Subject: Folding camera quadcopter for our catalogue

Hello,

We sell and rent filming equipment to small crews and survey firms. They ask for a folding heavy-lift quadcopter with a stabilised camera head. We expect to sell 300 a year.

It must lift 15.9 kg under the airframe, camera head included, and hover for 10 minutes with that load. Our customers' permits stop at 35 kg take-off mass. It has to fly on the packs we already stock: 12 cells, 44.4 V, 16 Ah, 160 x 226 x 86 mm, 4.3 kg each.

The usual camera is a 1.45 kg PL-mount body with a 2.9 kg, 20-120 mm zoom. Together they are 326 mm long, with a 114 mm lens front. Each has a 1/4-20 thread underneath, 52 mm below the lens axis and 148 mm apart. The picture must be steady at the long end of the zoom. The camera must look straight down and at least 30 degrees up, and turn without end. In level flight the undercarriage must never show.

Crews work from a 2.5 m square platform, so nothing may reach beyond 2.5 m across. Folded, it must fit a 1 m circle. One person opens it without tools in two minutes. On rough ground one foot may take the whole weight for a moment, but we don't expect it to survive being dropped. It works outdoors in dry weather, often in blown dust.

Parts and labour should stay below 14,000 euros, without camera and flight packs. A metalworking shop of about a dozen people will build it. They can't lay up composites, and any mould has to pay for itself within a year.

Could you send us a design?

Regards,
Purchasing, aerial equipment

# The design

**Ten minutes with 15.9 kg**

The airframe comes to about 12.6 kg by estimate. Two packs and the full payload bring take-off to 12.6 + 8.6 + 15.9 = 37.1 kg, over the permit limit. One pack would give 32.8 kg, but only about 8 minutes. I keep two packs and report the excess below.

Each of four rotors then lifts 91 N. A rotor 858 mm across sweeps 0.58 m², so the ideal hover power is 91 x √(91 / (2 x 1.225 x 0.58)) = 730 W, or about 1.1 kW with blade losses. At 90% drive efficiency the four draw 110 A. Using 80% of 32 Ah gives 14 minutes.

Eight 600 mm rotors would sweep the same area with twice the booms, hinges and motors. They lose on cost, though a quadcopter can't fly on after a motor failure. So it needs a bought parachute that fires by itself and stops the motors; its mass comes off the payload. Its size, its place and the anchors for its opening pull have to be worked out, because the packs lift out upward and its lines must clear the rotors. Close to the ground it can't open in time, so nobody may stand below. Rotors of 950 mm would use up nearly all of both the 2.5 m and the 1 m envelopes.

**Booms that fold round the deck**

Booms folded downward would hang some 530 mm among the legs. Instead each hinges on a vertical pin at a corner, 284 mm from the centre, and turns 90 degrees to lie along the next side. The tip caps then fit a circle of about 870 mm.

In hover a boom bends its hinge with 91 N x 0.468 m = 43 N m. The bought 38 x 35 mm carbon tube has a section modulus of 1,510 mm³, so it sees under 30 MPa. The pin brackets are 53 mm apart between their middles and take 0.8 kN each.

The deck is a shallow box: two 2 mm plates of 7075, 47 mm apart, with milled corner blocks, ribs and side walls between them.

**One ring, two latches**

Four separate boom locks are four things to forget. A ring on the deck joins all booms through links and turns 59 degrees. Two sprung latches drop into its notches, open and folded. The booms' own stops lie half a degree beyond the latched places, so the latches can always drop in without adjusters.

**Lift drives and blades**

Hover needs about 4.4 N m at an assumed 2,400 rpm. The motors, built round bought stators and magnet rings of 115 rpm/V, give 8.3 N m at 100 A and 10.8 N m at the 130 A peak, without gearing. Each shaft runs in two 6001 bearings.

The blade pair teeters 8 degrees each way, so uneven lift rocks the hub and does not bend the mast. At 5,100 rpm a blade pulls 4.2 kN. Its eye, with the mould's draft, offers about 2 x 5.85 x 14 = 164 mm², which gives 26 MPa. An aluminium bush spreads the load into the nylon. The stress peak at the hole, fatigue and creep aren't in that sum; they must be worked out, then proved in a spin test, before release.

**Legs that turn with the camera**

Legs fixed to the deck would pass through the picture as the camera pans. Retracting legs need actuators. I put three fixed legs on the gimbal's pan frame, so they turn with the lens. In level flight, seen from the front of the lens, the front feet stay more than 70 degrees off its axis at every tilt.

The price is that the aircraft stands on its pan bearing. With 35 kg on a front foot, 348 mm from the axis, the moment is 343 N x 0.348 m = 119 N m. A sealed crossed roller bearing, 30 x 55 x 10 mm, is rated at 178 N m. Screws clamp both its rings.

**Steadying a long lens**

An isolator of nine rubber rings between two aluminium frames hangs under the deck and ends in a quick release with a safety catch. Below it, pan, roll and tilt each have a direct-drive motor of 0.55 N m, 1.2 N m at the peak. Two inner servos of 0.2 N m correct the last 2 degrees.

The motors steer a balanced mass and do not hold it up: 1 mm of offset in a 6 kg head costs 0.06 N m. Camera and lens therefore slide in slots, and the pan tubes slide 8 mm each way in their clamps. The crossed rollers drag perhaps 0.08 N m. Roll turns in two 6903 bearings. Tilt has the same pair on the motor's side and a 688 on the other.

**Metal where the shop is strong**

Deck plates, ribs and isolator frames are laser-cut aluminium, which asks for flat parts with holes. The battery tray is routed from bought phenolic sheet. Hinge brackets and knuckles are milled; shafts, housings and masts are turned.

The cost limit decides the boom clamps. Root sleeve and saddle have a constant section, so they are sawn from extrusions and not milled from solid. Moulds go to repeated pieces, such as eight blades and four side walls, and to the two camera shrouds, whose double curves the shop can't laminate. Single nylon brackets and covers are sintered without tooling.

Carbon tubes, the motors' stators and magnets, speed controllers, radios and connectors are bought.

**Power and leads**

Each pack feeds the central power board through a keyed 200 A plug and a 200 A fuse. Hover takes 55 A from each. Boom leads run inside the tubes, with a loop at the hinge and a plug behind a bay cover.

The pan axis turns endlessly, and its slip ring carries only signals. The gimbal therefore has two packs of its own on the pan frame. Leads to the head pass through the hollow roll and tilt shafts.

**Building and servicing**

The lower plate receives blocks, ribs, walls and electronics, then the upper plate with ring and latches closes it. Finished booms are pinned in and linked. Tray, propellers and isolator follow, then the gimbal pushes on, and the flight packs go in last. A boom comes off after its plug, link and hinge pin.

**Against the brief**

Three needs are missed: take-off within 35 kg at full payload, a safe end to a motor failure, and a stance wide enough for rough ground. All three hold up release, the first unless the buyer accepts a smaller payload. The model below has neither the parachute nor the wider feet with their larger pan bearing.

- Payload 15.9 kg: the drives have the torque; lift to be tested.
- Take-off within 35 kg: missed at full payload, by at least 2 kg. On the estimate, the limit allows 13.8 kg underneath, less the parachute. With the usual camera the mass budget is 28.5 kg; adding up the chosen materials gives about 32.5 kg, the mass I state, so the excess is likely larger and the allowance smaller. With that camera, 35 - 32.5 = 2.5 kg is left for the parachute and for the wider stance with its bearing; whether that is enough must be weighed. Carrying 15.9 kg takes an airframe of 35 - 8.6 - 15.9 = 10.5 kg, parachute included, so I ask the buyer: will the payload that the weighed aircraft leaves do?
- Hover 10 minutes: 14 estimated at 37.1 kg. If the 4 kg over the mass budget are all airframe, it is 14 x (37.1 / 41.1)^1.5 = 12. To be tested.
- Stock packs: two fit, between rails 162 mm and stops 227 mm apart. The buyer must confirm their plug and that each can give 260 A at the motors' peak. The gimbal's two 6S packs aren't from that stock: may they be added?
- Camera and lens: met, both screwed to the cradle through slots 148 mm apart and 52 mm below the lens axis; their 326 mm lie within 348 mm of shroud.
- Steady picture at 120 mm: to be tested.
- View: met, 90 degrees down, 40 up, endless pan. Looking up, the wide end of the zoom also sees the propellers.
- Undercarriage unseen in level flight: met. At 20 mm even a 36 x 24 mm sensor sees only arctan(21.6 / 20) = 47 degrees off the axis, and the feet stay beyond 70. In a steep bank with the camera pointing down, a foot can enter the picture at the wide end of the zoom.
- 2.5 m open: met, about 2.27 m.
- 1 m folded: met, about 870 mm.
- One person, two minutes, no tools: no tools needed; the time is to be tested.
- Whole weight on one foot: to be tested. With the axial load added, the bearing has a factor of about 1.45 on a catalogue rating still to be confirmed. A 6 mm pan plate could reach 460 of its 500 MPa, so it is 8 mm thick and sees 460 x (6/8)² = 259 MPa. A hard one-foot landing would bring an isolator's lower frame of 6061 to about its yield, 276 MPa, so that frame is 7075 with 500 MPa. A foot at the very edge of the 1 m circle, 500 mm out, would raise both stresses by 500 / 348 = 1.44, to about 370 and 400 MPa, so both parts also suit the wider stance called for below.
- Dust: to be tested. The pan bearing is sealed, but the lift motors are open for cooling.
- 14,000 euros, and moulds repaid within a year: not costed; quotes must settle both before release. Laser-cut plates, sawn extrusions and untooled single parts serve it. Whether a dozen people can build 300 a year isn't shown either: the hours for each aircraft have to be added up.

Two more weak spots remain. The rear shroud passes the pan drive with only about 2 mm to spare. Tolerances and flexing must be shown to leave a gap, or its corners be cut back. The narrow stance also tips on a slope of roughly 14 degrees. The feet must stand further out, with a larger pan bearing to match; both have to be worked out within the 1 m circle. The bearing can't be thicker, or the pan drive would meet the shroud, and the cheeks that clamp the pan tubes must move apart to let it in.

design.py (build123d, millimetres) builds the pieces and their assembly, and ends with product, the parts list, where each made piece names the folder of its shop programs. Its other words: bodies: what moves as one, the first standing still; joins: how the copies of a body hold; joints: a tree, each at 0 in the pose drawn; holds_by: the pair that keeps a setting, or hand, or load; stops: copies that meet at the end of a range; loops: pins that close a linkage; springs: their two ends; cables: drawn only; order: each copy with the way it comes from, and how far; show: about six seconds of the product at work; bends: pressed aside as the other moves; yearly: how many are made in a year; spec: the ratings, loads, sizes and flows of such a product; drives: what moves each axis; tools: tool points with their payload; balances: it walks, flies, swims or balances. Part 1 of 5:

FILE: design.py
"""Heavy-lift folding camera quadcopter on its vibration isolator, five-axis gimbal and three legs."""
import math
from bisect import bisect
from functools import cache
from itertools import accumulate

from build123d import *


X, Y, Z = Vector(1, 0, 0), Vector(0, 1, 0), Vector(0, 0, 1)
CUT, COMMON = Mode.SUBTRACT, Mode.INTERSECT
STANDING = (Align.CENTER, Align.CENTER, Align.MIN)
HANGING = (Align.CENTER, Align.CENTER, Align.MAX)
PITCH = {2: 0.4, 2.5: 0.45, 3: 0.5, 4: 0.7, 5: 0.8, 6: 1.0, 8: 1.25}
CLEAR = {2.5: 2.9, 3: 3.4, 4: 4.5, 5: 5.5}
PILOT = 2.3  # for the 2.9 thread-forming screws


def polar(radius, angle):
    return radius * math.cos(math.radians(angle)), radius * math.sin(math.radians(angle))


def circle_of(radius, count, first=0):
    return [polar(radius, first + 360 * k / count) for k in range(count)]


def turn_xy(point, angle):
    return polar(math.hypot(*point), math.degrees(math.atan2(point[1], point[0])) + angle)


# Chassis. Each side has its own frame: x out through the flat, y the way that its boom folds.
DECK, PLATE, GAP = 621, 2, 47
FLOOR, CEILING = DECK + PLATE, DECK + PLATE + GAP
MID, ROOF = FLOOR + GAP / 2, CEILING + PLATE
TWIST = -29
SIDE_ANGLES = [TWIST + 90 * k for k in range(4)]
CORE_R = 208
CORNER = [(0, 0), (0, -CORE_R), (195, -CORE_R), (195, -150), (168, -123)]
WINDOW_RINGS, SPOKE = [(60, 88), (98, 124), (139, 162)], 14
RIM_SLOTS = [(172, 192, -32, -17), (172, 192, -15, 3)]
CORNER_WINDOWS = [[(96, -196), (135, -196), (135, -158)], [(143, -191), (179, -191), (143, -155)]]
CENTRE_HOLE, BOOT_T = 50, 3
BLOCK_SCREWS = [(164, -200), (186, -200), (186, -150), (166, -130)]
BLOCK_FACE, BLOCK_DIAGONAL = -206, ((197, -152), (167, -122))
RIB_TOE, RIB_FROM, RIB_TO, RIB_T, RIB_SCREWS = 38, 66, 190, 6, (74, 184)
PANEL_T, PANEL_R = 1, (50, 134)
PANEL_SCREWS = [polar(55, 0), polar(130, 32), polar(130, -32)]
BAY_R, BAY_T, BAY_SPAN, BAY_NOTCH = 135, 1, 86, 16
WALL_LINE = [(204, 157), (204, 40), (192, -72), (166, -116)]
WALL_T, WALL_RIM, WALL_TAB = 2.2, 1.8, 12
WALL_SCREW_Y, WALL_SCREW_Z = 151, 15
BAYS = [(0, 64), (1, 56)]  # flat of the wall, and how far along it
WALL_TABS, WALL_BOSSES, BOSS_IN, BOSS_H = [(0, 90), (1, 60)], [(0, 22), (0, 107), (1, 26), (1, 108), (2, 45)], 3.9, 9
COVER_L, COVER_W, COVER_H, COVER_LAND, COVER_SEAT, COVER_SCREWS = 100, 32, 5, 1, 2.5, 38
ANTENNA_SEAT, ANTENNA_SCREWS, ANTENNA_AT, ANTENNA_ARM = (2, 26), 15, (0, 64, 21), (8, 15)
POWER_BOARD_D, POWER_BOARD_T, POWER_POST_H, POWER_POST_R = 124, 3.2, 10, 43
POWER_POSTS = circle_of(POWER_POST_R, 4, 45)
BOOM_SOCKET_AT, BOOM_SOCKET, BOOM_SOCKET_SCREWS = (90, -172), (24, 18, 14), (-8, 0)  # behind a bay cover
WHIP_SEATS, WHIP_L, WHIP_DROOP = [(polar(182, 67), -20), (polar(182, 72), 200)], 50, 20  # place and heading
PACK_PADS, BOOM_PADS, BOOM_PLUG, CONTROLLER_PLUG = [(10, 12), (-10, 12)], [polar(52, -54), polar(52, -36)], polar(36, -45), (-14, -42)
CONTROLLER, DATA_LINK, RECEIVER = (80, 44, 18), (58, 34, 12), (46, 26, 10)
BAY_MIDDLE, PAD_T = 95, 3

# Boom hinge and fold linkage
HINGE, FOLD, OVER_TRAVEL = (220, -180), 90, 0.5  # the open stops lie beyond the latched place, so that the latches always drop in
PIN_D, PIN_FLOAT, BRACKET_T, BRACKET_SINK = 10, 0.1, 6, 3
BRACKET_SCREWS, BRACKET_DOWELS, BRACKET_POCKET = [(-18, -21), (-18, 21)], [(-14, -9), (-14, 9)], 2.5
DOWEL, DOWEL_SEAT, DOWEL_SLIP, DOWEL_PLAY = (3, 8), 2.98, 3.02, 3.1
KNUCKLE_H, KNUCKLE_R, KNUCKLE_BACK, KNUCKLE_BORE = 44.8, 10, 7, 12
WIRE_WAY_Y, WIRE_WAY_D, BLOCK_WINDOW_Y, BLOCK_WINDOW = -17, 17, -188, (28, 20)
BOOM_OFFSET, DIHEDRAL, CANT, YAW_TRIM = 12, 4.5, 2, 1.25
# By the rotor's hand, 1 anticlockwise: each motor is canted to help its yaw torque, and all lean back against the yaw that the pinwheel's dihedral gives.
CANTS = {hand: hand * CANT - YAW_TRIM for hand in (1, -1)}
ROOT_PIN_X, CANT_PIN_X = 36, {1: 16, -1: -16}  # pins clock the tube on its knuckle, and the saddle at the cant of its hand
BOOM_D, BOOM_BORE, BOOM_START, MOTOR_STATION = 38, 35, 15, 468
SLEEVE_D, SLEEVE_BANDS, SLEEVE_STRIP = 43, [(BOOM_START, 29), (66, 78), (115, 131)], 9
EAR_Y, EAR_H, SLIT = -26, 6, 1.5
EARS = [(a + b) / 2 for a, b in SLEEVE_BANDS]
SLEEVE_RIB = (SLEEVE_STRIP, 19, 28)
CRANK = (120, 2)  # the link's post, from the hinge
RING_R, RING_Z, RING_T = (162, 180), ROOF + 6, 4
RING_PIN_R, RING_PIN_ANGLE = 172, 15
GUIDE_D, GUIDE_CAP = 13.8, 2
GUIDE_AT, LUG_AT, LUG_R = 155, 157, 4
GUIDES = circle_of(GUIDE_AT, 4)
LUG_ANGLE = math.degrees(math.acos((GUIDE_AT ** 2 + LUG_AT ** 2 - (GUIDE_D / 2 + LUG_R) ** 2) / (2 * GUIDE_AT * LUG_AT)))
POST_H, POST_JOURNAL, LINK_T = 11, 7, 4
LINK_Z, POST_TOP = RING_Z + RING_T + POST_H, POST_H + LINK_T + 0.2
LINK_OUTER, LINK_INNER = (HINGE[0] + CRANK[0], HINGE[1] + CRANK[1]), polar(RING_PIN_R, RING_PIN_ANGLE)
LINK_L = math.dist(LINK_OUTER, LINK_INNER)


def ring_angle(fold):
    """How far the ring has turned when the booms are folded so far."""
    x, y = (h + c for h, c in zip(HINGE, turn_xy(CRANK, fold)))
    reach = math.hypot(x, y)
    return math.degrees(math.atan2(y, x) + math.acos((reach ** 2 + RING_PIN_R ** 2 - LINK_L ** 2) / (2 * reach * RING_PIN_R))) - RING_PIN_ANGLE


RING_OVER, RING_STOWED, RING_TRAVEL = ring_angle(-OVER_TRAVEL), ring_angle(FOLD - OVER_TRAVEL), ring_angle(FOLD)
LATCH_R, LATCH_LIFT, LATCH_T, LATCH_BASE_T = 194, 12, 8, RING_Z - ROOF
TOOTH, TOOTH_R, THUMB_R = (-18, -26), 3, 5
THUMB = turn_xy((polar(RING_R[1] + THUMB_R, 8)[0] - LATCH_R, polar(RING_R[1] + THUMB_R, 8)[1]), -LATCH_LIFT)
LATCH_SCREWS, LATCH_BUSH = [(14, -4), (2, -30)], (7, 9)
SPRING_D, SPRING_WIRE, SPRING_Y, SPRING_FROM, SPRING_TO, SPRING_FREE = 5, 0.7, -17, 1, 17, 19.5

# Boom tip: x from the motor's axis along the boom, z from the tube's axis
SADDLE_D, SADDLE_X, SADDLE_W, SADDLE_TOP = 42, (-35, 44), 56, 24
SADDLE_EAR, SADDLE_KEEL, SADDLE_SCREWS, SADDLE_SCREW_Z = 6.5, -26.5, (-22, 4, 30), -23
BRIDGE_L, BRIDGE_FOOT, BRIDGE_TOP, BRIDGE_T, BRIDGE_NOTCH, BRIDGE_HOLE = 64, 26, 45, 4, (20, 6, 3), 2
BRIDGE_SCREWS = [(x, y) for x in (-27, 27) for y in (-24.5, 24.5)]
CABLE_HOLE = 18
CAP_FRONT, CAP_WALL, LAMP_Z, LENS, LENS_T = 64, 2, 11, 31, 3
LAMP_X, LAMP_BOARD, LAMP_BOARD_T = 55, 26, 1.6
LAMP_SCREWS = [(-9, 20.5), (9, 20.5)]

# Lift motor: z from the bridge. Turned pieces are given as (radius, z) round their section.
BELL_D, BELL_TOP, VENTS, BASE_WINDOWS = 106, 42, 16, 24
MOTOR_SCREWS, MAST_SCREWS = circle_of(22, 4, 45), circle_of(14, 4, 45)
MOTOR_BEARING, MOTOR_BEARINGS_Z = (12, 28, 8, 17.1), (3, 25)
BEARING_PRESS = 0.01
MOTOR_SEAT = (MOTOR_BEARING[1] - BEARING_PRESS) / 2
FLOAT_SEAT, FLOAT_SHOULDER = MOTOR_BEARING[1] / 2 + 0.015, MOTOR_BEARINGS_Z[1] - 0.4  # the upper ring slides in, clear of its shoulder, and is bonded under a 50 N preload
SLOTS, POLES = 24, 28
BASE_PROFILE = [(14.5, 0), (27, 0), (27, 5), (52, 5), (52, 8), (19.5, 8), (19.5, 14), (17.98, 14), (17.98, 32.5), (17.5, 33), (14.4, 33), (FLOAT_SEAT, 32.6), (FLOAT_SEAT, FLOAT_SHOULDER), (12.5, FLOAT_SHOULDER), (12.5, 11), (MOTOR_SEAT, 11), (MOTOR_SEAT, 0.5)]
BELL_PROFILE = [(6.4, 33), (8, 33), (8, 35), (18, 35), (18, 39.5), (46, 39.5), (46, 33), (50.5, 33), (50.98, 33.5), (50.98, 36), (53, 36), (53, 41), (52, BELL_TOP), (6.4, BELL_TOP), (5.985, 41.6), (5.985, 33.4)]
MOTOR_JOURNAL = (MOTOR_BEARING[0] + BEARING_PRESS) / 2
SLEEVE_PROFILE = [(6.05, MOTOR_BEARINGS_Z[0] + MOTOR_BEARING[2]), (7.75, MOTOR_BEARINGS_Z[0] + MOTOR_BEARING[2]), (7.75, MOTOR_BEARINGS_Z[1]), (6.05, MOTOR_BEARINGS_Z[1])]
SHAFT_PROFILE = [(0, 3.1), (5.6, 3.1), (MOTOR_JOURNAL, 3.7), (MOTOR_JOURNAL, BELL_TOP), (7.97, BELL_TOP), (7.97, 43.6), (7.6, 44), (0, 44)]
RETAINER_PROFILE = [(2.75, 1), (8, 1), (8, 3), (2.75, 3)]

# Teetering hub and blades
MAST_FLANGE, MAST_NECK, MAST_TOP, MAST_FLAT = 46, 8, 103, 6.9
MAST_PROFILE = [(8, BELL_TOP), (18, BELL_TOP), (18, MAST_FLANGE), (11, MAST_FLANGE), (11, 65), (MAST_NECK, 66), (MAST_NECK, MAST_TOP - 0.5), (MAST_NECK - 0.5, MAST_TOP), (0, MAST_TOP), (0, 44.5), (8, 44.5)]
TEETER_Z, TEETER, TEETER_PIN, PIN_SEAT, BUSH_BORE = 81, 8, 5, 4.98, 7
HUB_Z, HUB_T, ROOT_T, WASHER_T = 69, 3, 14, 1
BLADE_Z, YOKE_Z = HUB_Z + HUB_T + WASHER_T + ROOT_T / 2, HUB_Z + HUB_T + 2 * WASHER_T + ROOT_T
BLADE_PIVOT, PIVOT_D, ROOT_R, EYE_D = 40, 8, 15, 18
BLADE_BUSH_PROFILE = [(PIVOT_D / 2, -6.9), (EYE_D / 2 - 0.6, -6.9), (EYE_D / 2 - 0.1, -6.4), (EYE_D / 2 - 0.1, 6.9), (PIVOT_D / 2, 6.9)]  # spreads the pull over the nylon eye
NECK_POCKET, NECK_WEB = [(9, -8.5, 1), (38, -13, 5), (38, 10.5, 4), (9, 8.3, 1), (15.5, 0, 10)], 4.5  # the thick neck is cored from both faces
BLADE_PIN_L = YOKE_Z + HUB_T - HUB_Z - 0.3  # ends short, so that its screw sets the friction of the washers
BLADE_PIN_PROFILE = [(0, -BLADE_PIN_L), (PIVOT_D / 2 - 0.4, -BLADE_PIN_L), (PIVOT_D / 2 - 0.02, 0.6 - BLADE_PIN_L), (PIVOT_D / 2 - 0.02, 0), (6, 0), (6, 1.4), (5.4, 2), (0, 2)]
BLADE_PIN_TAP, PIN_TAP, BLADE_PIN_KEY, PIN_KEY = 8, 11, (4, 3), (5, 4)  # keys: across flats, deep
CHEEK_Y, CHEEK_SCREWS = (8, 16), [(8.5, 12), (-8.5, -12)]
BUMPER_X, BUMPER_D, BUMPER_H, BAR_T = 16, 8, MAST_TOP - YOKE_Z - HUB_T, 4
BLADE_FOLD = (-116, 122.5)
ROTOR_ANGLES = (68, 65, 86, 76)
BLADE_EDGE = 0.9
# From the pivot: span, leading edge, trailing edge, thickness, pitch angle, rise
BLADE_ROWS = [(7, 12, -12, 13, 0, 0), (15, 13.5, -14.5, 12.6, 1, 0), (24, 14.5, -17, 10, 5, 0), (38, 16, -25, 6.2, 13, 0), (56, 19, -40, 5.2, 18, 0), (76, 22, -51, 4.7, 19, 0), (102, 22, -51, 4.4, 17, 0), (135, 21, -46, 4.2, 14, 0.5),
              (175, 19, -40, 3.9, 11, 1), (220, 17, -34, 3.5, 9, 2), (265, 15, -28, 3.1, 7.5, 3), (310, 13, -23, 2.7, 6.5, 4), (350, 11, -18, 2.3, 6, 5), (377, 9, -16, 2, 5.5, 6), (389, 5, -14, 1.7, 5, 6)]

# Battery tray
TRAY_Z, TRAY_W, TRAY_L, TRAY_T, TRAY_LEG_T = 712, 370, 256, 3, 6
TRAY_LEG_ANGLE, TRAY_LEG_FEET, TRAY_LEG_SCREWS = -45, (220, 244), (96, 118)
PACK, PACK_X, PACK_CAP, PACK_PAD = (160, 226, 84), 97, 14, 3
TRAY_TOP = TRAY_Z + TRAY_T
RAIL_T, RAIL_H, RAIL_OFFSET, RAIL_SCREWS = 6, 18, 84, (-106, 0, 106)
STRAP_Y, STRAP_W, STRAP_T, STUD_Z, STUD_D = 82, 18, 3, 9, 5
STOP_D, STOP_H = 10, 12
RAILS_X = [side * (PACK_X + way * RAIL_OFFSET) for side in (1, -1) for way in (1, -1)]
STOPS = [(x, way * (PACK[1] + 1 + STOP_D) / 2) for x in (PACK_X, -PACK_X) for way in (1, -1)]
SOCKET_Y, SOCKET, SOCKET_SCREWS, PLUG_L, OUTLET_Y = 108, (16, 32, 32), (-12, 12), 26, 44  # the plugs stand out beyond the packs' ends
FUSE_Y, FUSE, FUSE_SCREWS = 56, (22, 54, 16), (-18, 18)

# Isolator
STANDOFF_L, STANDOFFS = 60, circle_of(43, 4)
FRAME_T, CARTRIDGE_H, CARTRIDGE_R = 5, 40, 96
LOWER_FRAME_TOP = DECK - STANDOFF_L
UPPER_FRAME_Z = LOWER_FRAME_TOP + CARTRIDGE_H
CARTRIDGE_ANGLES = [group + step for group in (-30, 90, 210) for step in (-29, 0, 29)]
DAMPER_ANGLES, DAMPER_H = (-90, 30, 150), 14
TOAD_SCREWS, TOAD_NOSE, TOAD_SHOULDER, TOAD_R, TOAD_BORE = circle_of(23, 4, 45), 464, 490, 15.47, 20
TOAD_GROOVE_Z, TOAD_GROOVE_W, TOAD_GROOVE_R, KEY_Z, KEY_D, KEY_L = 473, 5.4, 12.5, 485, 4, 8
TOAD_WAIST, TOAD_WAY, TOAD_STEP = (17.8, 529, UPPER_FRAME_Z - 6), 26, 494
TOAD_PROFILE = [(TOAD_BORE / 2, TOAD_NOSE), (12, TOAD_NOSE), (TOAD_R, TOAD_NOSE + 4), *[(r, TOAD_GROOVE_Z + way * TOAD_GROOVE_W / 2) for r, way in ((TOAD_R, -1), (TOAD_GROOVE_R, -1), (TOAD_GROOVE_R, 1), (TOAD_R, 1))],
                (TOAD_R, TOAD_SHOULDER), (18.5, TOAD_SHOULDER), (18.5, TOAD_WAIST[1]), TOAD_WAIST[:2], TOAD_WAIST[::2], (28, TOAD_WAIST[2]), (28, UPPER_FRAME_Z), (TOAD_WAY / 2, UPPER_FRAME_Z), (TOAD_WAY / 2, TOAD_STEP), (TOAD_BORE / 2, TOAD_STEP)]

# Gimbal drive, the same for roll and tilt; pan shares its motor, board and cap: z from the output flange into the motor
DRIVE_R, MOUNT_Z, MOUNT_T, MOUNT_HOLE = 30, 7, 4, 38
FLANGE_SCREWS, MOUNT_SCREWS = circle_of(12, 4, 45), circle_of(27, 4, 45)
DRIVE_BEARING, DRIVE_BEARINGS_Z, CORE_Z = (17, 30, 7, 21.2), (8, 36), (19.5, 31.5)
DRIVE_SEAT = (DRIVE_BEARING[1] - BEARING_PRESS) / 2
DRIVE_JOURNAL, SHIM_Z, GROOVE_D, GROOVE_Z = (DRIVE_BEARING[0] + BEARING_PRESS) / 2, DRIVE_BEARINGS_Z[1] + DRIVE_BEARING[2], 16.2, (43.3, 44.4)
DRIVE_SHAFT_PROFILE = [(6.25, 0), (17.5, 0), (18, 0.5), (18, 5), (10.25, 5), (10.25, 8), (DRIVE_JOURNAL, 8), (DRIVE_JOURNAL, GROOVE_Z[0]), (GROOVE_D / 2, GROOVE_Z[0]), (GROOVE_D / 2, GROOVE_Z[1]), (DRIVE_JOURNAL, GROOVE_Z[1]),
                       (DRIVE_JOURNAL, 48.4), (8.1, 49), (6.25, 49)]
HOUSING_TOP, DRIVE_CAP_Z, DRIVE_CAP_SEAT, DRIVE_PORT = 37, (43, 66), 45.5, (11, 5)
HOUSING_PROFILE = [(15.4, MOUNT_Z), (DRIVE_R - 1, MOUNT_Z), (DRIVE_R, MOUNT_Z + 1), (DRIVE_R, HOUSING_TOP), (24.5, HOUSING_TOP), (24, HOUSING_TOP - 0.5), (24, CORE_Z[0]), (22, CORE_Z[0]), (22, 16.5), (13, 16.5), (13, 15),
                   (DRIVE_SEAT, 15), (DRIVE_SEAT, MOUNT_Z + 0.4)]
SHIELD_PROFILE = [(13, 34.5), (23.5, 34.5), (23.97, 35), (23.97, HOUSING_TOP), (DRIVE_R, HOUSING_TOP), (DRIVE_R, SHIM_Z), (15.4, SHIM_Z), (DRIVE_SEAT, SHIM_Z - 0.4), (DRIVE_SEAT, 36), (13, 36)]
SHIELD_SCREWS, SHIELD_BORE, SHIELD_SINK = circle_of(26.8, 4), 4.8, 2.6
GROMMET_HOLE, GROMMET_BORE, PHASE_HOLE, PHASE_WAY = 9, 6.4, 6.5, (-19.5, 0)
DRIVER_D, DRIVER_Z, DRIVER_T, DRIVER_HOLE, DRIVER_SCREWS = 44, 51.5, 1.6, 9, circle_of(17.5, 2, 45)
ENCODER_D, ENCODER_Z, ENCODER_R = 30, (44.8, 48.8), 14  # the board's encoder chip looks at the magnet's rim
ROLL_RANGE, TILT_RANGE = (-45, 45), (-40, 90)
END_PIN, END_PIN_SEAT, END_PIN_R, END_MARGIN = (4, 10), 3.98, 21.3, 2  # stops just beyond the controller's range guard the leads in the shafts
TILT_PIN = polar(END_PIN_R, -sum(TILT_RANGE) / 2)

# Pan drive, z from the receiver's underside into the motor. The legs are on its housing, so it turns on a crossed roller bearing that takes the landing loads
PAN_BEARING, PAN_SHOULDERS = (30, 55, 10, 42.3), (36.5, 48.5)  # CRBH 3010, and the diameters of the shoulders for its inner and outer ring
PAN_NIP, PAN_RELIEF, PAN_PILOT, PILOT_LEAD = 0.2, 1, 3, 0.3  # housing and shaft end short, so that the screws clamp both rings
PAN_CORE_SHIFT, PAN_HUB_END, COLLAR_R, COLLAR_END = 6, 22.5, 34.5, 21
COLLAR_SCREWS, RECEIVER_SCREWS = circle_of(31, 8, 22.5), circle_of(22.5 / 2, 8, 22.5)
PAN_SEAT, PAN_JOURNAL, PILOT_R = (PAN_BEARING[1] - BEARING_PRESS) / 2, (PAN_BEARING[0] + BEARING_PRESS) / 2, PAN_BEARING[0] / 2 - 0.02
COLLAR_Z, PAN_SHAFT_Z, PAN_SHOULDER_Z, PAN_CORE_Z = MOUNT_Z + PAN_NIP, MOUNT_Z - PAN_PILOT + PAN_NIP, MOUNT_Z + PAN_BEARING[2], CORE_Z[0] + PAN_CORE_SHIFT
PAN_HOUSING_PROFILE = [(PAN_SEAT + 0.4, COLLAR_Z), (COLLAR_R - 0.5, COLLAR_Z), (COLLAR_R, COLLAR_Z + 0.5), (COLLAR_R, COLLAR_END - 0.5), (COLLAR_R - 0.5, COLLAR_END), (DRIVE_R, COLLAR_END), (DRIVE_R, DRIVE_CAP_Z[0]),
                       (24.5, DRIVE_CAP_Z[0]), (24, DRIVE_CAP_Z[0] - 0.5), (24, PAN_CORE_Z), (22, PAN_CORE_Z), (22, PAN_SHOULDER_Z + PAN_RELIEF), (PAN_SHOULDERS[1] / 2, PAN_SHOULDER_Z + PAN_RELIEF),
                       (PAN_SHOULDERS[1] / 2, PAN_SHOULDER_Z), (PAN_SEAT, PAN_SHOULDER_Z), (PAN_SEAT, COLLAR_Z + 0.4)]
PAN_SHAFT_PROFILE = [(6.65, PAN_SHAFT_Z), (PILOT_R - 0.4, PAN_SHAFT_Z), (PILOT_R, PAN_SHAFT_Z + 0.4), (PILOT_R, MOUNT_Z - PILOT_LEAD), (PAN_JOURNAL, MOUNT_Z), (PAN_JOURNAL, PAN_SHOULDER_Z), (PAN_SHOULDERS[0] / 2, PAN_SHOULDER_Z),
                     (PAN_SHOULDERS[0] / 2, PAN_HUB_END), (10.25, PAN_HUB_END), (10.25, PAN_CORE_Z), (DRIVE_JOURNAL, PAN_CORE_Z), *DRIVE_SHAFT_PROFILE[-3:], (6.25, PAN_SHAFT_Z + 0.4)]

# Gimbal frame
PAN_Z, CAMERA_Z, ROLL_Y, TILT_X = 452, 197, 218, 104
HEAD_Y, PAN_TRIM = -33, 8  # the pan tubes are slid forward in their clamps until the pan axis balances; so much is left to trim either way
RECEIVER_D, RECEIVER_BORE, RECEIVER_H, RECEIVER_FLOOR, RECEIVER_BOSS = 43, 31, TOAD_SHOULDER - PAN_Z, 5, 25.5
BAND_Z, BAND_X, BAND_FRONT, BAND_SLIT, BAND_CUT_Y, BAND_SAW = 26, (-27, 14), -29, (6, 9), -7, 63
LEVER_Y, LEVER_Z, LEVER_STUD = -23.5, 32, 16
CATCH_THREAD, CATCH_PIN, CATCH_LIFT, CATCH_TIP = 8, 5, 3.5, TOAD_GROOVE_R + 0.2
TUBE_D, TUBE_WALL, TUBE_X, TUBE_DROP, TUBE_BEND = 22, 1.5, 42, 34, 66
CHEEK_T, CHEEK_AT, CHEEK_HOLE_DROP, CHEEK_TAPS = 10, 40, 42, (-22, 22)
CHEEK_EAR, CHEEK_SLIT, CHEEK_PINCH = 7.5, 3, 52
TUBE_Z, TUBE_Y, TUBE_END = PAN_Z - MOUNT_Z - TUBE_DROP, HEAD_Y + ROLL_Y + MOUNT_Z + TUBE_DROP, CHEEK_AT + CHEEK_T / 2
TUBE_FRONT = -TUBE_END - PAN_TRIM
BRACE_Y, BRACE_T = HEAD_Y + 140, 10
TUBE_PORT_Y, ARM_PORT_Y = 84, 190  # where the cables enter the tubes
GIMBAL_PACK, DOCK_AT, DOCK_TILT, DOCK_L, DOCK_SCREWS, DOCK_KEY = (50, 104, 36), (90, 419), 11, 60, [(50, -16), (50, 16)], (8, 22)
PAN_T, PAN_POCKET, CROSS_D, CROSS_Y, LEG_CLAMP_SCREWS = 8, (58, 2), 25, -85, [(x, y) for x in (-8, 8) for y in (-5, 5)]
ELBOW_X, LEG_SPLAY, LEG_RAKE, LEG_D = 157, 20, 11, 16
ELBOW_SCREWS_X, ELBOW_EAR, ELBOW_LEG_SCREW, SAW_R = (-42, -28), 19, (38, 14.5), 20
FOOT_D, FOOT_BORE, FOOT_H, FOOT_T = 19, 15.5, 8, 3
SOCKET_R = 13.5
SOCKET_PROFILE = [(8.05, -40), (SOCKET_R - 0.5, -40), (SOCKET_R, -39.5), (SOCKET_R, 0), (7.97, 0), (7.97, CHEEK_T - 0.5), (7.5, CHEEK_T), (5, CHEEK_T), (5, -5), (8.05, -5)]
SOCKET_LEVER_Z = -27
TOWER_Z, TOWER, TOWER_SCREWS = 88, (44, 74, 30), [(0, -29), (0, 29)]
BEAM_T, BEAM_HOLE, ARM_X, ARM_D, ARM_Y = 16, 12.5, 142, 25, (33, 228)
BEAM_EAR = ARM_X + 20.5
BOX_HALF, BOX_W, BOX_T, BOX_R = 100, 26, 5, 19
BOX_SHIFT, SIDE_T = 5, 4  # the head sits left of the middle, and so balances the tilt drive
SIDE_SCREWS = [(y, z) for z in (-74, 74) for y in (-6.5, 6.5)]
SHROUD_SCREWS, SHROUD_SEAT, TAB_T = (66, 19), 98.3, 3
STAY_H, STAY_SCREWS = 19, (-74, 74)
IDLER_BEARING, IDLER_Z = (8, 16, 5, 10.6), ARM_X - 2
STUB_SHOULDER, STUB_JOURNAL = IDLER_Z - BOX_SHIFT - BOX_HALF - STAY_H, (IDLER_BEARING[0] + 0.006) / 2  # k5
STUB_PROFILE = [(0, 0), (7, 0), (7, 7), (5, 8), (5, STUB_SHOULDER), (STUB_JOURNAL, STUB_SHOULDER), (STUB_JOURNAL, 22.5), (3.5, 23), (0, 23)]
IDLER_R, NOSE_FLANGE, NOSE_SCREWS = 14, 5, circle_of(11.2, 3, 90)
NOSE_PROFILE = [(6.5, -7), (7.6, -7), (7.97, -6.5), (7.97, 0), (IDLER_R, 0), (IDLER_R, NOSE_FLANGE), (8.5, NOSE_FLANGE), (7, 14), (4, 15), (3, 22), (0, 22), (0, 2), (6.5, 2)]
INNER_HALF, INNER_W, INNER_T = 88, 18, 6
FINE_MOTOR, FINE_OUTPUT, FINE_SCREWS, FINE_OUTPUT_SCREWS, FINE_RANGE = (42, 14), (16, 12), (-16, 16), (-4.5, 4.5), 2
CRADLE_HALF, CRADLE_T, CRADLE_R, CRADLE_DROP, CRADLE_ARM, CAMERA_SCREWS_Y, CAMERA_SLOT, CAMERA_TRIM = 70, 3, 4, 52, 22, (-36, 112), 6.8, 8
CONVERTER, VIDEO_LINK, MODULE_AT, LENS_DRIVE, LENS_DRIVE_Y = (32, 50, 12), (32, 50, 12), (18, 102), (40, 70, 70), -80
LENS_FRONT, LENS_MOUNT, CAMERA_BACK, CAMERA_TOP = -166, 74, 160, 54
BELLY_SCREWS, BELLY_WAY = (-45, 45), 30
SHROUD_T, MOUTH_D = 2.2, 146
# From the tilt axis: distance, half width, half height, fullness (2 is an ellipse)
FRONT_ROWS = [(13, 100, 99, 12), (40, 98, 98.5, 8.5), (70, 93, 98, 5), (100, 86, 97.5, 3.2), (130, 81, 97, 2.4), (160, 79, 96.5, 2.15), (190, 77, 96, 2)]
REAR_ROWS = [(13, 100, 99, 12), (45, 96, 97, 8), (80, 88, 91, 6), (115, 79, 82, 5), (150, 69, 71, 4.4), (178, 57, 59, 3.8)]
REAR_END = 171  # its corners pass under the pan drive's cap as the head tilts and rolls


def facing(point, way=Z):
    """A place whose z points out of a face."""
    return Plane(Vector(point), z_dir=Vector(way)).location


def spots(points, z=0.0, way=Z):
    return [facing((x, y, z), way) for x, y in points]


def drill(d, depth, places):
    with Locations(*places):
        Cylinder(d / 2, depth, align=HANGING, mode=CUT)


def tap(d, depth, places):
    """Blind tapped holes: the thread at its major diameter, and the tap drill three pitches deeper."""
    drill(d, depth, places)
    drill(round(d - PITCH[d], 2), depth + 3 * PITCH[d], places)


def pin_seat(d, depth, places):
    """Blind reamed holes, with the drill 1 mm deeper."""
    drill(d, depth, places)
    drill(round(d - 0.25, 1), depth + 1, places)


def key_socket(flats, depth, z):
    """A broached hexagon socket, with room for the chips under it."""
    drill(flats, depth + 1, spots([(0, 0)], z))
    with BuildSketch(Plane.XY.offset(z)) as socket:
        RegularPolygon(flats / 2, 6, major_radius=False)
    extrude(socket.sketch, amount=-depth, mode=CUT)


def outline(corners, radius=0.0):
    """A face through corners (x, y) or (x, y, radius)."""
    points, ends, edges = [Vector(c[0], c[1]) for c in corners], [], []
    for k, p in enumerate(points):
        r = corners[k][2] if len(corners[k]) > 2 else radius
        a, b = (points[k - 1] - p).normalized(), (points[(k + 1) % len(points)] - p).normalized()
        half = math.acos(a.dot(b)) / 2
        ends.append((p + a * (r / math.tan(half)), p + b * (r / math.tan(half))))
        if r:
            edges.append(Edge.make_three_point_arc(ends[-1][0], p + (a + b).normalized() * (r / math.sin(half) - r), ends[-1][1]))
    edges += [Edge.make_line(ends[k - 1][1], ends[k][0]) for k in range(len(ends)) if (ends[k - 1][1] - ends[k][0]).length > 1e-6]
    return upward(Face(Wire.combine(edges)[0]))


def upward(face):
    return face if face.normal_at().Z > 0 else -face


def belt(*wheels):
    """The face inside a belt round wheels (x, y, radius), given anticlockwise."""
    leaves = [math.degrees(math.atan2(b[1] - a[1], b[0] - a[0]) - math.acos((a[2] - b[2]) / math.dist(a[:2], b[:2]))) for a, b in zip(wheels, wheels[1:] + wheels[:1])]
    rim = lambda wheel, angle: Vector(wheel[:2]) + Vector(polar(wheel[2], angle))
    edges = []
    for k, wheel in enumerate(wheels):
        first, last = leaves[k - 1], leaves[k]
        edges.append(Edge.make_three_point_arc(rim(wheel, first), rim(wheel, first + (last - first) % 360 / 2), rim(wheel, last)))
        edges.append(Edge.make_line(rim(wheel, last), rim(wheels[(k + 1) % len(wheels)], last)))
    return Face(Wire(edges))


def sector(inner, outer, first, last, web, radius):
    """A window between two radii and two spokes of width web."""
    rim = lambda r, angle, way: polar(r, angle + way * math.degrees(math.asin(web / 2 / r)))
    a, b, c, d = rim(outer, first, 1), rim(outer, last, -1), rim(inner, last, -1), rim(inner, first, 1)
    face = Face(Wire([Edge.make_three_point_arc(a, polar(outer, (first + last) / 2), b), Edge.make_line(b, c), Edge.make_three_point_arc(c, polar(inner, (first + last) / 2), d), Edge.make_line(d, a)]))
    return face.fillet_2d(radius, face.vertices())


def truss(start, end, low, high, count, web, radius):
    """Triangular windows, pointing up and down in turn."""
    step = (end - start) / (count + 1)
    return [outline([(start + step * k + web, (low, high)[k % 2]), (start + step * (k + 2) - web, (low, high)[k % 2]), (start + step * (k + 1), (high, low)[k % 2])], radius) for k in range(count)]


def lozenge(length, width, cut):
    return [(sx * x, sy * y) for sx, sy, order in ((1, 1, 1), (-1, 1, -1), (-1, -1, 1), (1, -1, -1)) for x, y in [(length / 2, width / 2 - cut), (length / 2 - cut, width / 2)][::order]]


def turned(profile):
    with BuildPart() as piece:
        with BuildSketch(Plane.XZ):
            add(outline(profile))
        revolve(axis=Axis.Z)
    return piece.part


def ring_of(outer, inner, low, high):
    return turned([(inner / 2, low), (outer / 2, low), (outer / 2, high), (inner / 2, high)])


def across(x):
    """The plane square to x, with y and z as its axes."""
    return Plane.YZ.offset(x)


def upright(y):
    """The plane square to y, with x and z as its axes; it faces -y."""
    return Plane.XZ.offset(-y)


def wall_seat(flat, along):
    """A place on the side wall's skin, at half height: z points outward and y up."""
    a, b = Vector(WALL_LINE[flat]), Vector(WALL_LINE[flat + 1])
    run = (a - b).normalized()
    return Plane(a - run * along + Z * (GAP / 2), x_dir=run, z_dir=run.cross(Z)).location


WALL_FEET = [tuple((wall_seat(*boss) * Pos(0, 0, -BOSS_IN)).position)[:2] for boss in WALL_BOSSES]
TO_BOOM = Pos(0, -BOOM_OFFSET, 0) * Rot(0, -DIHEDRAL, 0)  # from the hinge to the tube's axis
TO_LEG = Rot(0, -LEG_SPLAY, 0)  # from the elbow to the leg, which runs along -z
TO_DOCK = Pos(DOCK_AT[0], 0, DOCK_AT[1] - PAN_Z + MOUNT_Z) * Rot(0, -DOCK_TILT, 0)
POST_SEAT = TO_BOOM.inverse() * Pos(*CRANK, RING_Z + RING_T - MID)


# Chassis

def on_sides(points):
    return [turn_xy(p, angle) for angle in SIDE_ANGLES for p in points]


BOOM_SOCKET_HOLES = on_sides([(BOOM_SOCKET_AT[0] + x, BOOM_SOCKET_AT[1]) for x in BOOM_SOCKET_SCREWS])


@cache
def chassis_plate():
    """What the two plates share."""
    with BuildPart() as plate:
        with BuildSketch():
            Circle(CORE_R)
            with PolarLocations(0, 4, TWIST):
                add(outline(CORNER))
                add([outline(w, 3) for w in CORNER_WINDOWS] + [sector(*slot, 6, 3) for slot in RIM_SLOTS], mode=CUT)
                for flat, along in WALL_TABS:
                    seat = Plane(wall_seat(flat, along) * Pos(0, 0, -WALL_T / 2))
                    add(Pos(seat.origin.X, seat.origin.Y) * Rot(0, 0, math.degrees(math.atan2(seat.x_dir.Y, seat.x_dir.X))) * belt((-WALL_TAB / 2, 0, 1.3), (WALL_TAB / 2, 0, 1.3)), mode=CUT)
            with PolarLocations(0, 8):
                add([sector(inner, outer, 0, 45, SPOKE, 4) for inner, outer in WINDOW_RINGS], mode=CUT)
            RectangleRounded(CENTRE_HOLE, CENTRE_HOLE, 7, mode=CUT)
        extrude(amount=PLATE)
        drill(CLEAR[3], PLATE, spots(on_sides(BLOCK_SCREWS) + [p for r in RIB_SCREWS for p in circle_of(r, 4, 45)], PLATE))
        drill(CLEAR[3], PLATE, spots([turn_xy(p, 90 * k) for k in range(4) for p in PANEL_SCREWS], PLATE))
        drill(3, PLATE, spots(on_sides(WALL_FEET), PLATE))
    return plate.part


def make_lower_plate():
    with BuildPart() as plate:
        add(chassis_plate())
        drill(CLEAR[4], PLATE, spots(STANDOFFS, PLATE))
        drill(CLEAR[3], PLATE, spots(POWER_POSTS + BOOM_SOCKET_HOLES, PLATE))
        drill(6.5, PLATE, spots([seat for seat, _ in WHIP_SEATS], PLATE))
    return plate.part


def make_upper_plate():
    with BuildPart() as plate:
        add(chassis_plate())
        drill(CLEAR[4], PLATE, spots(GUIDES, PLATE))
        drill(CLEAR[3], PLATE, spots(on_sides([polar(r, TRAY_LEG_ANGLE) for r in TRAY_LEG_FEET]) + [(way * (LATCH_R + x), way * y) for way in (1, -1) for x, y in LATCH_SCREWS], PLATE))
    return plate.part


def make_bay_panel():
    with BuildPart() as panel:
        with BuildSketch():
            add(sector(*PANEL_R, -45, 45, RIB_T + 2, 4))
        extrude(amount=PANEL_T)
        drill(CLEAR[3], PANEL_T, spots(PANEL_SCREWS, PANEL_T))
    return panel.part


def make_bay_wall():
    """Closes a bay between two ribs; the boom's leads pass its notch"""
    with BuildPart() as wall:
        with BuildSketch(Plane.XZ.rotated((0, 0, -BAY_SPAN / 2))):
            with Locations((BAY_R, 0)):
                Rectangle(BAY_T, GAP, align=Align.MIN)
        revolve(axis=Axis.Z, revolution_arc=BAY_SPAN)
        with BuildSketch(Plane.XZ.rotated((0, 0, BAY_NOTCH - 4))):
            with Locations((BAY_R - 1, GAP - 26)):
                Rectangle(BAY_T + 2, 26, align=Align.MIN)
        revolve(axis=Axis.Z, revolution_arc=8, mode=CUT)
    return wall.part


def make_belly_cap():
    with BuildPart() as cap:
        with BuildSketch():
            RectangleRounded(CENTRE_HOLE - 0.6, CENTRE_HOLE - 0.6, 7)
        extrude(amount=PLATE)
        with BuildSketch(Plane.XY.offset(PLATE)):
            RectangleRounded(CENTRE_HOLE + 6, CENTRE_HOLE + 6, 10)
        extrude(amount=1.5)
        drill(8, PLATE + 1.5, spots([(0, 0)], PLATE + 1.5))
    return cap.part


def make_lead_boot():
    """Closes the deck over the power board, and grips the packs' leads"""
    with BuildPart() as boot:
        with BuildSketch():
            RectangleRounded(CENTRE_HOLE + 12, CENTRE_HOLE + 12, 12)
        extrude(amount=BOOT_T)
        drill(6.8, BOOT_T, spots(LEAD_HOLES[:4], BOOT_T))
    return boot.part

def make_rib():
    """Its toe backs the floor between the isolator's standoffs, and carries the power board."""
    toe = [(RIB_FROM, POWER_POST_H - 2, 3), (POWER_POST_R + 5.5, POWER_POST_H - 2), (POWER_POST_R + 3.5, POWER_POST_H), (POWER_POST_R - 3.5, POWER_POST_H), (RIB_TOE, POWER_POST_H - 2)]
    with BuildPart() as rib:
        with BuildSketch(upright(RIB_T / 2)):
            add(outline([(RIB_TOE, 0, 1), (RIB_TO, 0, 1), (RIB_TO, GAP, 1), (RIB_FROM, GAP, 1), *toe]))
            add(truss(RIB_FROM + 8, RIB_TO - 8, 5, GAP - 5, 3, 4, 3), mode=CUT)
        extrude(amount=RIB_T)
        tap(3, 7, spots([(r, 0) for r in RIB_SCREWS], GAP) + spots([(r, 0) for r in RIB_SCREWS], 0, -Z))
        drill(3, POWER_POST_H, spots([(POWER_POST_R, 0)], POWER_POST_H))
    return rib.part


def cross_relief(width, height):
    """Four triangular pockets that leave an X."""
    w, h = width / 2, height / 2
    return [outline([(way * (w - 3), way * h), (-way * (w - 3), way * h), (0, way * 3)], 1.6) for way in (1, -1)] + [outline([(way * w, h - 3), (way * w, 3 - h), (way * 3, 0)], 1.6) for way in (1, -1)]


def make_corner_block():
    stop, tongue = HINGE[0] - KNUCKLE_BACK + (BLOCK_FACE + 1 - HINGE[1]) * math.tan(math.radians(OVER_TRAVEL)), WALL_T - WALL_LINE[0][0]
    with BuildPart() as block:
        with BuildSketch():
            add(outline([(145, tongue), (WALL_LINE[0][1] + 0.5, tongue), (WALL_LINE[0][1] + 0.5, BLOCK_FACE), (stop, BLOCK_FACE, 1), (stop, -185), (HINGE[0] - KNUCKLE_R, -178), (HINGE[0] - KNUCKLE_R, -152, 5), (*BLOCK_DIAGONAL[0], 4),
                         (*BLOCK_DIAGONAL[1], 3), (159, -130, 4), (165, -136, 4), (173, -134, 4), (180, -141, 4), (180, -156, 4), (196, -163, 4), (203, -168, 4), (203, -192, 4), (193, -195, 4), (179, -195, 3), (175, -200, 3.2), (171, -195, 3), (145, -195, 2)]))
            with Locations(HINGE):
                Circle(KNUCKLE_R + 1, mode=CUT)
        extrude(amount=GAP)
        with BuildSketch(across(stop)):
            with Locations((BLOCK_WINDOW_Y, GAP / 2)):
                RectangleRounded(*BLOCK_WINDOW, 4)
        extrude(amount=-22, mode=CUT)
        with BuildSketch(upright(BLOCK_FACE)):
            with Locations((185, GAP / 2)):
                add(cross_relief(46, GAP - 8))
        extrude(amount=-0.8, mode=CUT)
        with BuildSketch(Plane((Vector(BLOCK_DIAGONAL[0]) + Vector(BLOCK_DIAGONAL[1])) / 2 + Z * (GAP / 2), x_dir=(-1, 1, 0), z_dir=(1, 1, 0))):
            add(cross_relief(32, GAP - 8))
        extrude(amount=-0.8, mode=CUT)
        bracket, dowels = ([(HINGE[0] + x, HINGE[1] + y) for x, y in holes] for holes in (BRACKET_SCREWS, BRACKET_DOWELS))
        pin_seat(DOWEL_SEAT, DOWEL[1] - BRACKET_T + BRACKET_POCKET, spots(dowels, GAP) + spots(dowels, 0, -Z))
        tap(3, 7, spots(BLOCK_SCREWS, GAP) + spots(BLOCK_SCREWS, 0, -Z))
        tap(4, 9, spots(bracket, GAP) + spots(bracket, 0, -Z))
        drill(3, 7, [facing((WALL_SCREW_Y, tongue, GAP / 2 + z), -Y) for z in (-WALL_SCREW_Z, WALL_SCREW_Z)])
    return block.part


def make_hinge_bracket():
    with BuildPart() as bracket:
        with BuildSketch():
            add(belt((0, 0, KNUCKLE_R), (*BRACKET_SCREWS[1], 6.5), (*BRACKET_SCREWS[0], 6.5)))
        extrude(amount=BRACKET_T)
        with BuildSketch(Plane.XY.offset(BRACKET_T)):
            add(outline([(-22, -14), (-13, -14), (-8, -9), (-10, 0, 6), (-8, 9), (-13, 14), (-22, 14)], 2))
        extrude(amount=-BRACKET_POCKET, mode=CUT)
        drill(DOWEL_SLIP, BRACKET_T, spots(BRACKET_DOWELS, BRACKET_T))
        drill(PIN_D, BRACKET_T, spots([(0, 0)], BRACKET_T))
        drill(CLEAR[4], BRACKET_T, spots(BRACKET_SCREWS, BRACKET_T))
        drill(8, BRACKET_SINK, spots(BRACKET_SCREWS, BRACKET_T))
    return bracket.part


PIN_L = GAP + 2 * BRACKET_T + PIN_FLOAT  # its washer seats on it, and leaves the brackets unpinched
PIN_PROFILE = [(0, -PIN_L), (PIN_D / 2 - 0.6, -PIN_L), (PIN_D / 2 - 0.02, 1 - PIN_L), (PIN_D / 2 - 0.02, 0), (7.5, 0), (7.5, 1), (6.5, 2), (0, 2)]


def make_hinge_pin():
    with BuildPart() as pin:
        add(turned(PIN_PROFILE))
        tap(6, PIN_TAP, spots([(0, 0)], -PIN_L, -Z))
        key_socket(*PIN_KEY, PIN_PROFILE[-1][1])
    return pin.part


def wall_band(outer, inner):
    return outline([(x + outer, y) for x, y in WALL_LINE] + [(x + inner, y) for x, y in WALL_LINE[::-1]])


def wall_pilots():
    return [wall_seat(*bay) * Pos(way * COVER_SCREWS, 0, 0) for bay in BAYS for way in (-1, 1)]


def side_wall_moulding():
    with BuildPart() as wall:
        with BuildSketch():
            add(wall_band(0, -WALL_T))
        extrude(amount=GAP)
        with BuildSketch(Plane.XY, Plane.XY.offset(GAP - 3)):
            add(wall_band(WALL_RIM, -1))
        extrude(amount=3)
        for seat in WALL_TABS:
            with BuildSketch(Plane.XY.offset(0.5 - PLATE)):
                add(wall_band(0, -WALL_T))
                with Locations((WALL_LINE[0][0], wall_seat(*seat).position.Y)):
                    Rectangle(60, WALL_TAB - 0.6, mode=COMMON)
            extrude(amount=GAP + 2 * PLATE - 1)
        for x, y in WALL_FEET:  # screwed to both plates, the wall is the web that takes the booms' twist
            for z in (BOSS_H / 2, GAP - BOSS_H / 2):
                with BuildSketch(across(x + 6), mode=Mode.PRIVATE) as root:
                    with Locations((y, z)):
                        Rectangle(6.4, BOSS_H)
                with BuildPart(mode=Mode.PRIVATE) as boss:
                    extrude(root.sketch, amount=-9, taper=0.6)
                    extrude(wall_band(-1, -20), amount=GAP, mode=COMMON)
                add(boss.part)
        with Locations(*[facing(pilot.position - X, -X) for pilot in wall_pilots()]):
            Cone(3.4, 3.1, 6.2, align=STANDING)
        with BuildSketch(across(CORE_R)):
            with Locations(*[(wall_seat(*bay).position.Y, GAP / 2) for bay in BAYS]):
                RectangleRounded(58, 20, 4)
        extrude(amount=-30, mode=CUT)
    return wall.part


def make_side_wall():
    with BuildPart() as wall:
        add(side_wall_moulding())
        drill(PILOT, 11, [p * Pos(0, 0, 1) for p in wall_pilots()])
        drill(PILOT, BOSS_H, spots(WALL_FEET, GAP) + spots(WALL_FEET, 0, -Z))
        drill(CLEAR[3], WALL_T, [facing((WALL_LINE[0][0], WALL_SCREW_Y, GAP / 2 + z), X) for z in (-WALL_SCREW_Z, WALL_SCREW_Z)])
        drill(CLEAR[3], WALL_T, [wall_seat(*ANTENNA_SEAT) * Pos(x, 0, 0) for x in (-ANTENNA_SCREWS, ANTENNA_SCREWS)])
    return wall.part


def cover_body(inset):
    """The faceted outside of a bay cover, or with an inset the room under it."""
    with BuildPart() as body:
        with BuildSketch():
            add(outline(lozenge(COVER_L - 4 * inset, COVER_W - 3.5 * inset, 10 - inset)))
        if not inset:
            with BuildSketch(Plane.XY.offset(COVER_LAND)):
                add(outline(lozenge(COVER_L - 0.1, COVER_W - 0.1, 10)))
        with BuildSketch(Plane.XY.offset(COVER_H - inset)):
            add(outline(lozenge(COVER_L - 12 - inset, COVER_W - 12 - inset, 5)))
        loft(ruled=True)
    return body.part


def make_bay_cover():
    screws = [(-COVER_SCREWS, 0), (COVER_SCREWS, 0)]
    with BuildPart() as cover:
        add(cover_body(0))
        add(cover_body(2), mode=CUT)
        with Locations(*screws):
            Cone(4.2, 4.5, COVER_H - 1, align=STANDING)
        drill(3.2, COVER_H, spots(screws, COVER_H))
        drill(6.2, COVER_H - COVER_SEAT, spots(screws, COVER_H))
    return cover.part


def make_blank_cover():
    with BuildPart() as cover:
        with BuildSketch():
            add(outline(lozenge(COVER_L + 6, COVER_W, 10), 3))
        extrude(amount=2)
        drill(3.2, 2, spots([(-COVER_SCREWS, 0), (COVER_SCREWS, 0)], 2))
    return cover.part


def make_port_cover():
    screws = [(-COVER_SCREWS, 0), (COVER_SCREWS, 0)]
    with BuildPart() as cover:
        with BuildSketch():
            add(outline(lozenge(COVER_L - 4, COVER_W + 2, 9), 4))
        extrude(amount=COVER_H - 1)
        chamfer(cover.edges().group_by(Axis.Z)[-1], 1.5)
        with BuildSketch(Plane.XY.offset(COVER_H - 1)):
            with Locations((-18, 0), (20, 0)):
                SlotOverall(22, 13, rotation=90)
        extrude(amount=-2.8, mode=CUT)
        drill(3.2, COVER_H, spots(screws, COVER_H))
        drill(6.2, COVER_H - COVER_SEAT, spots(screws, COVER_H))
    return cover.part


def make_antenna_bracket():
    feet = [(-ANTENNA_SCREWS, 0), (ANTENNA_SCREWS, 0)]
    with BuildPart() as bracket:
        with BuildSketch(Plane.XY.offset(ANTENNA_ARM[0])):
            add(belt((*feet[0], 5), (*feet[1], 5), (0, ANTENNA_AT[1] - 10, 9)))
            add(outline([(-11, 5), (11, 5), (0, 48)], 2), mode=CUT)
        extrude(amount=ANTENNA_ARM[1] - ANTENNA_ARM[0])
        with BuildSketch():
            with Locations(*feet):
                SlotOverall(28, 9.6, rotation=90)
        extrude(amount=ANTENNA_ARM[0] + 1)
        with Locations(facing(ANTENNA_AT, -Y)):
            Cylinder(ANTENNA_AT[2] - ANTENNA_ARM[0] - 0.5, 6, align=STANDING)
        drill(CLEAR[3], ANTENNA_ARM[1], spots(feet, ANTENNA_ARM[1]))
        drill(6.4, ANTENNA_ARM[1] - COVER_SEAT, spots(feet, ANTENNA_ARM[1]))
        drill(5, 6, [facing(ANTENNA_AT, Y)])
    return bracket.part


def make_antenna():
    return turned([(0, 0), (27, 0), (34, 4), (34, 10), (31, 13), (0, 14)])


def make_whip():
    """On its bulkhead stud, under the floor."""
    with BuildPart() as whip:
        add(turned([(0, -9), (4, -9), (5, -8), (5, 0), (3, 0), (3, 9), (0, 9)]))
        with Locations(Pos(0, 0, -5) * Rot(0, 90 + WHIP_DROOP, 0)):
            add(turned([(0, 0), (1.2, 0), (1.2, WHIP_L - 5), (2.5, WHIP_L - 4), (2.5, WHIP_L - 1), (1.5, WHIP_L), (0, WHIP_L)]))
    return whip.part


def connector_nose(play):
    """The keyed nose of a boom's plug."""
    return outline([(-6.5 - play, 4 - play), (6.5 + play, 4 - play), (6.5 + play, 9 + play), (4 + play, 12 + play), (-6.5 - play, 12 + play)])


def make_boom_socket():
    with BuildPart() as socket:
        Box(*BOOM_SOCKET, align=STANDING)
        extrude(across(BOOM_SOCKET[0] / 2) * connector_nose(0), amount=-8, mode=CUT)
        drill(3, 7, spots([(x, 0) for x in BOOM_SOCKET_SCREWS], 0, -Z))
    return socket.part


def make_boom_plug():
    """Passes the corner block's window"""
    with BuildPart() as plug:
        with Locations((BOOM_SOCKET[0], 0, 0.5)):
            Box(*BOOM_SOCKET, align=STANDING)
        extrude(across(BOOM_SOCKET[0] / 2) * connector_nose(0.02), amount=-8)
    return plug.part


def module_case(length, width, height):
    with BuildPart() as case:
        with BuildSketch():
            RectangleRounded(length, width, 3)
        extrude(amount=height)
        chamfer(case.edges().group_by(Axis.Z)[-1], 1)
    return case.part


def make_flight_controller():
    with BuildPart() as controller:
        add(module_case(CONTROLLER[0], CONTROLLER[1], 8))
        add(module_case(38, 38, CONTROLLER[2]))
        with Locations(*[(x, y, 8) for x in (-30, 30) for y in (-13, 0, 13)]):
            Box(10, 9, 3, align=STANDING)
    return controller.part


def make_controller_pad():
    with BuildPart() as pad:
        with BuildSketch():
            RectangleRounded(CONTROLLER[0] - 4, CONTROLLER[1] - 4, 4)
            RectangleRounded(40, 16, 4, mode=CUT)
        extrude(amount=PAD_T)
    return pad.part


LEAD_HOLES, LEAD_SIZES = [turn_xy(p, angle) for angle in (0, 180) for p in PACK_PADS] + on_sides(BOOM_PADS), (6.5,) * 4 + (5.5,) * 8


def make_power_board():
    with BuildPart() as board:
        Cylinder(POWER_BOARD_D / 2, POWER_BOARD_T, align=STANDING)
        drill(3.2, POWER_BOARD_T, spots(POWER_POSTS, POWER_BOARD_T))
        for hole, d in zip(LEAD_HOLES, LEAD_SIZES):
            drill(d, POWER_BOARD_T, spots([hole], POWER_BOARD_T))
    return board.part


# Fold linkage

def make_fold_ring():
    with BuildPart() as ring:
        with BuildSketch():
            Circle(RING_R[1])
            Circle(RING_R[0], mode=CUT)
            for latched in (0, RING_STOWED):  # tapered notches hold the booms open and folded
                with PolarLocations(LATCH_R, 2, -latched):
                    add(belt((*TOOTH, TOOTH_R + 0.05), (*turn_xy(TOOTH, LATCH_LIFT), TOOTH_R + 0.8)), mode=CUT)
            add([belt((*polar(LUG_AT, angle), LUG_R), (*polar(RING_R[0] + 5, angle), LUG_R)) for angle in (LUG_ANGLE - RING_OVER, 90 - LUG_ANGLE - RING_TRAVEL)])  # meet the guides at each end of the fold
        extrude(amount=RING_T)
        drill(4, RING_T, spots(on_sides([LINK_INNER]), RING_T))
    return ring.part


PAD_PROFILE = [(2.25, 0), (12, 0), (12, RING_Z - ROOF - 0.5), (11.5, RING_Z - ROOF), (2.25, RING_Z - ROOF)]
GUIDE_PROFILE = [(2.25, 0), (GUIDE_D / 2, 0), (GUIDE_D / 2, RING_T + 0.2), (11, RING_T + 0.2), (11, RING_T + GUIDE_CAP - 0.5), (10.5, RING_T + GUIDE_CAP), (2.25, RING_T + GUIDE_CAP)]
POST_PROFILE = [(2.15, 0), (4.5, 0), (4.5, POST_H), (POST_JOURNAL / 2 - 0.03, POST_H), (POST_JOURNAL / 2 - 0.03, POST_TOP - 0.3), (POST_JOURNAL / 2 - 0.3, POST_TOP), (2.15, POST_TOP)]


def make_guide_pad():
    return turned(PAD_PROFILE)


def make_ring_guide():
    return turned(GUIDE_PROFILE)


def make_link_post():
    return turned(POST_PROFILE)


def make_link():
    with BuildPart() as link:
        with BuildSketch():
            add(outline([(0, -6), (LINK_L, -6), (LINK_L, 6), (0, 6)]))
            add([belt((0, 0, 9), (24, 0, 5)), belt((LINK_L - 24, 0, 5), (LINK_L, 0, 12))])
        extrude(amount=LINK_T)
        drill(POST_JOURNAL, LINK_T, spots([(0, 0), (LINK_L, 0)], LINK_T))
    return link.part


def make_latch_base():
    with BuildPart() as base:
        with BuildSketch():
            add(outline([(-8, -35), (21, -35), (21, 8), (-8, 8)], 4))
        extrude(amount=LATCH_BASE_T)
        with BuildSketch():
            add(outline([(SPRING_TO - 3, SPRING_Y - 6), (20, SPRING_Y - 6), (20, SPRING_Y + 6), (SPRING_TO - 3, SPRING_Y + 6)], 1))
        extrude(amount=LATCH_BASE_T + LATCH_T)
        Cylinder(LATCH_BUSH[0] / 2 - 0.03, LATCH_BASE_T + LATCH_T + 0.2, align=STANDING)
        tap(4, 8.6, spots([(0, 0)], LATCH_BASE_T + LATCH_T + 0.2))
        drill(3, LATCH_BASE_T, spots(LATCH_SCREWS, LATCH_BASE_T))
        drill(SPRING_D + 0.5, 3, [facing((SPRING_TO - 3, SPRING_Y, LATCH_BASE_T + LATCH_T / 2), -X)])
    return base.part


def make_latch():
    with BuildPart() as latch:
        with BuildSketch():
            add(belt((0, 0, 7), (*THUMB, THUMB_R)))
            add(outline([(-6, 0), (-8, -17, 3), (-12, -25), (-9, -32, 2), (SPRING_FROM + 3, -24, 3), (SPRING_FROM + 3, 0)]))
            add(belt((*TOOTH, TOOTH_R), (*turn_xy(TOOTH, 18), TOOTH_R)))
        extrude(amount=LATCH_T)
        drill(LATCH_BUSH[1], LATCH_T, spots([(0, 0)], LATCH_T))
        drill(SPRING_D + 0.9, 3, [facing((SPRING_FROM + 3, SPRING_Y, LATCH_T / 2), X)])
    return latch.part


def make_latch_spring():
    return ring_of(SPRING_D, SPRING_D - 2 * SPRING_WIRE, 0, SPRING_TO - SPRING_FROM)


# Boom

ROOT_PIN = facing((ROOT_PIN_X, 0, -SLEEVE_D / 2), -Z)


def make_knuckle():
    with BuildPart() as knuckle:
        with BuildSketch(across(-KNUCKLE_R)):
            add(outline([(KNUCKLE_R, -KNUCKLE_H / 2), (KNUCKLE_R, KNUCKLE_H / 2), (-BOOM_OFFSET - KNUCKLE_H / 2, KNUCKLE_H / 2, KNUCKLE_H / 2), (-BOOM_OFFSET - KNUCKLE_H / 2, -KNUCKLE_H / 2, KNUCKLE_H / 2)]))
        extrude(amount=40)
        with BuildSketch():
            add(outline([(-KNUCKLE_BACK, -40), (30, -40), (30, KNUCKLE_R + 1), (0, KNUCKLE_R + 1), (0, KNUCKLE_BACK), (-KNUCKLE_BACK, KNUCKLE_BACK)]))
            Circle(KNUCKLE_R - 0.1)
        extrude(amount=KNUCKLE_H, both=True, mode=COMMON)
        split(bisect_by=Plane(TO_BOOM * across(BOOM_START).location), keep=Keep.BOTTOM)
        with Locations(TO_BOOM * facing((BOOM_START, 0, 0), X)):
            Cylinder(BOOM_BORE / 2 - 0.1, 40, align=STANDING)  # bonded into the tube
        drill(30, 39, [TO_BOOM * facing((BOOM_START + 40, 0, 0), X)])
        drill(WIRE_WAY_D, 70, [TO_BOOM * facing((BOOM_START + 40, WIRE_WAY_Y + BOOM_OFFSET, 0), X)])
        drill(KNUCKLE_BORE, KNUCKLE_H, spots([(0, 0)], KNUCKLE_H / 2))
        drill(DOWEL_SEAT, 8, [TO_BOOM * ROOT_PIN])
    return knuckle.part
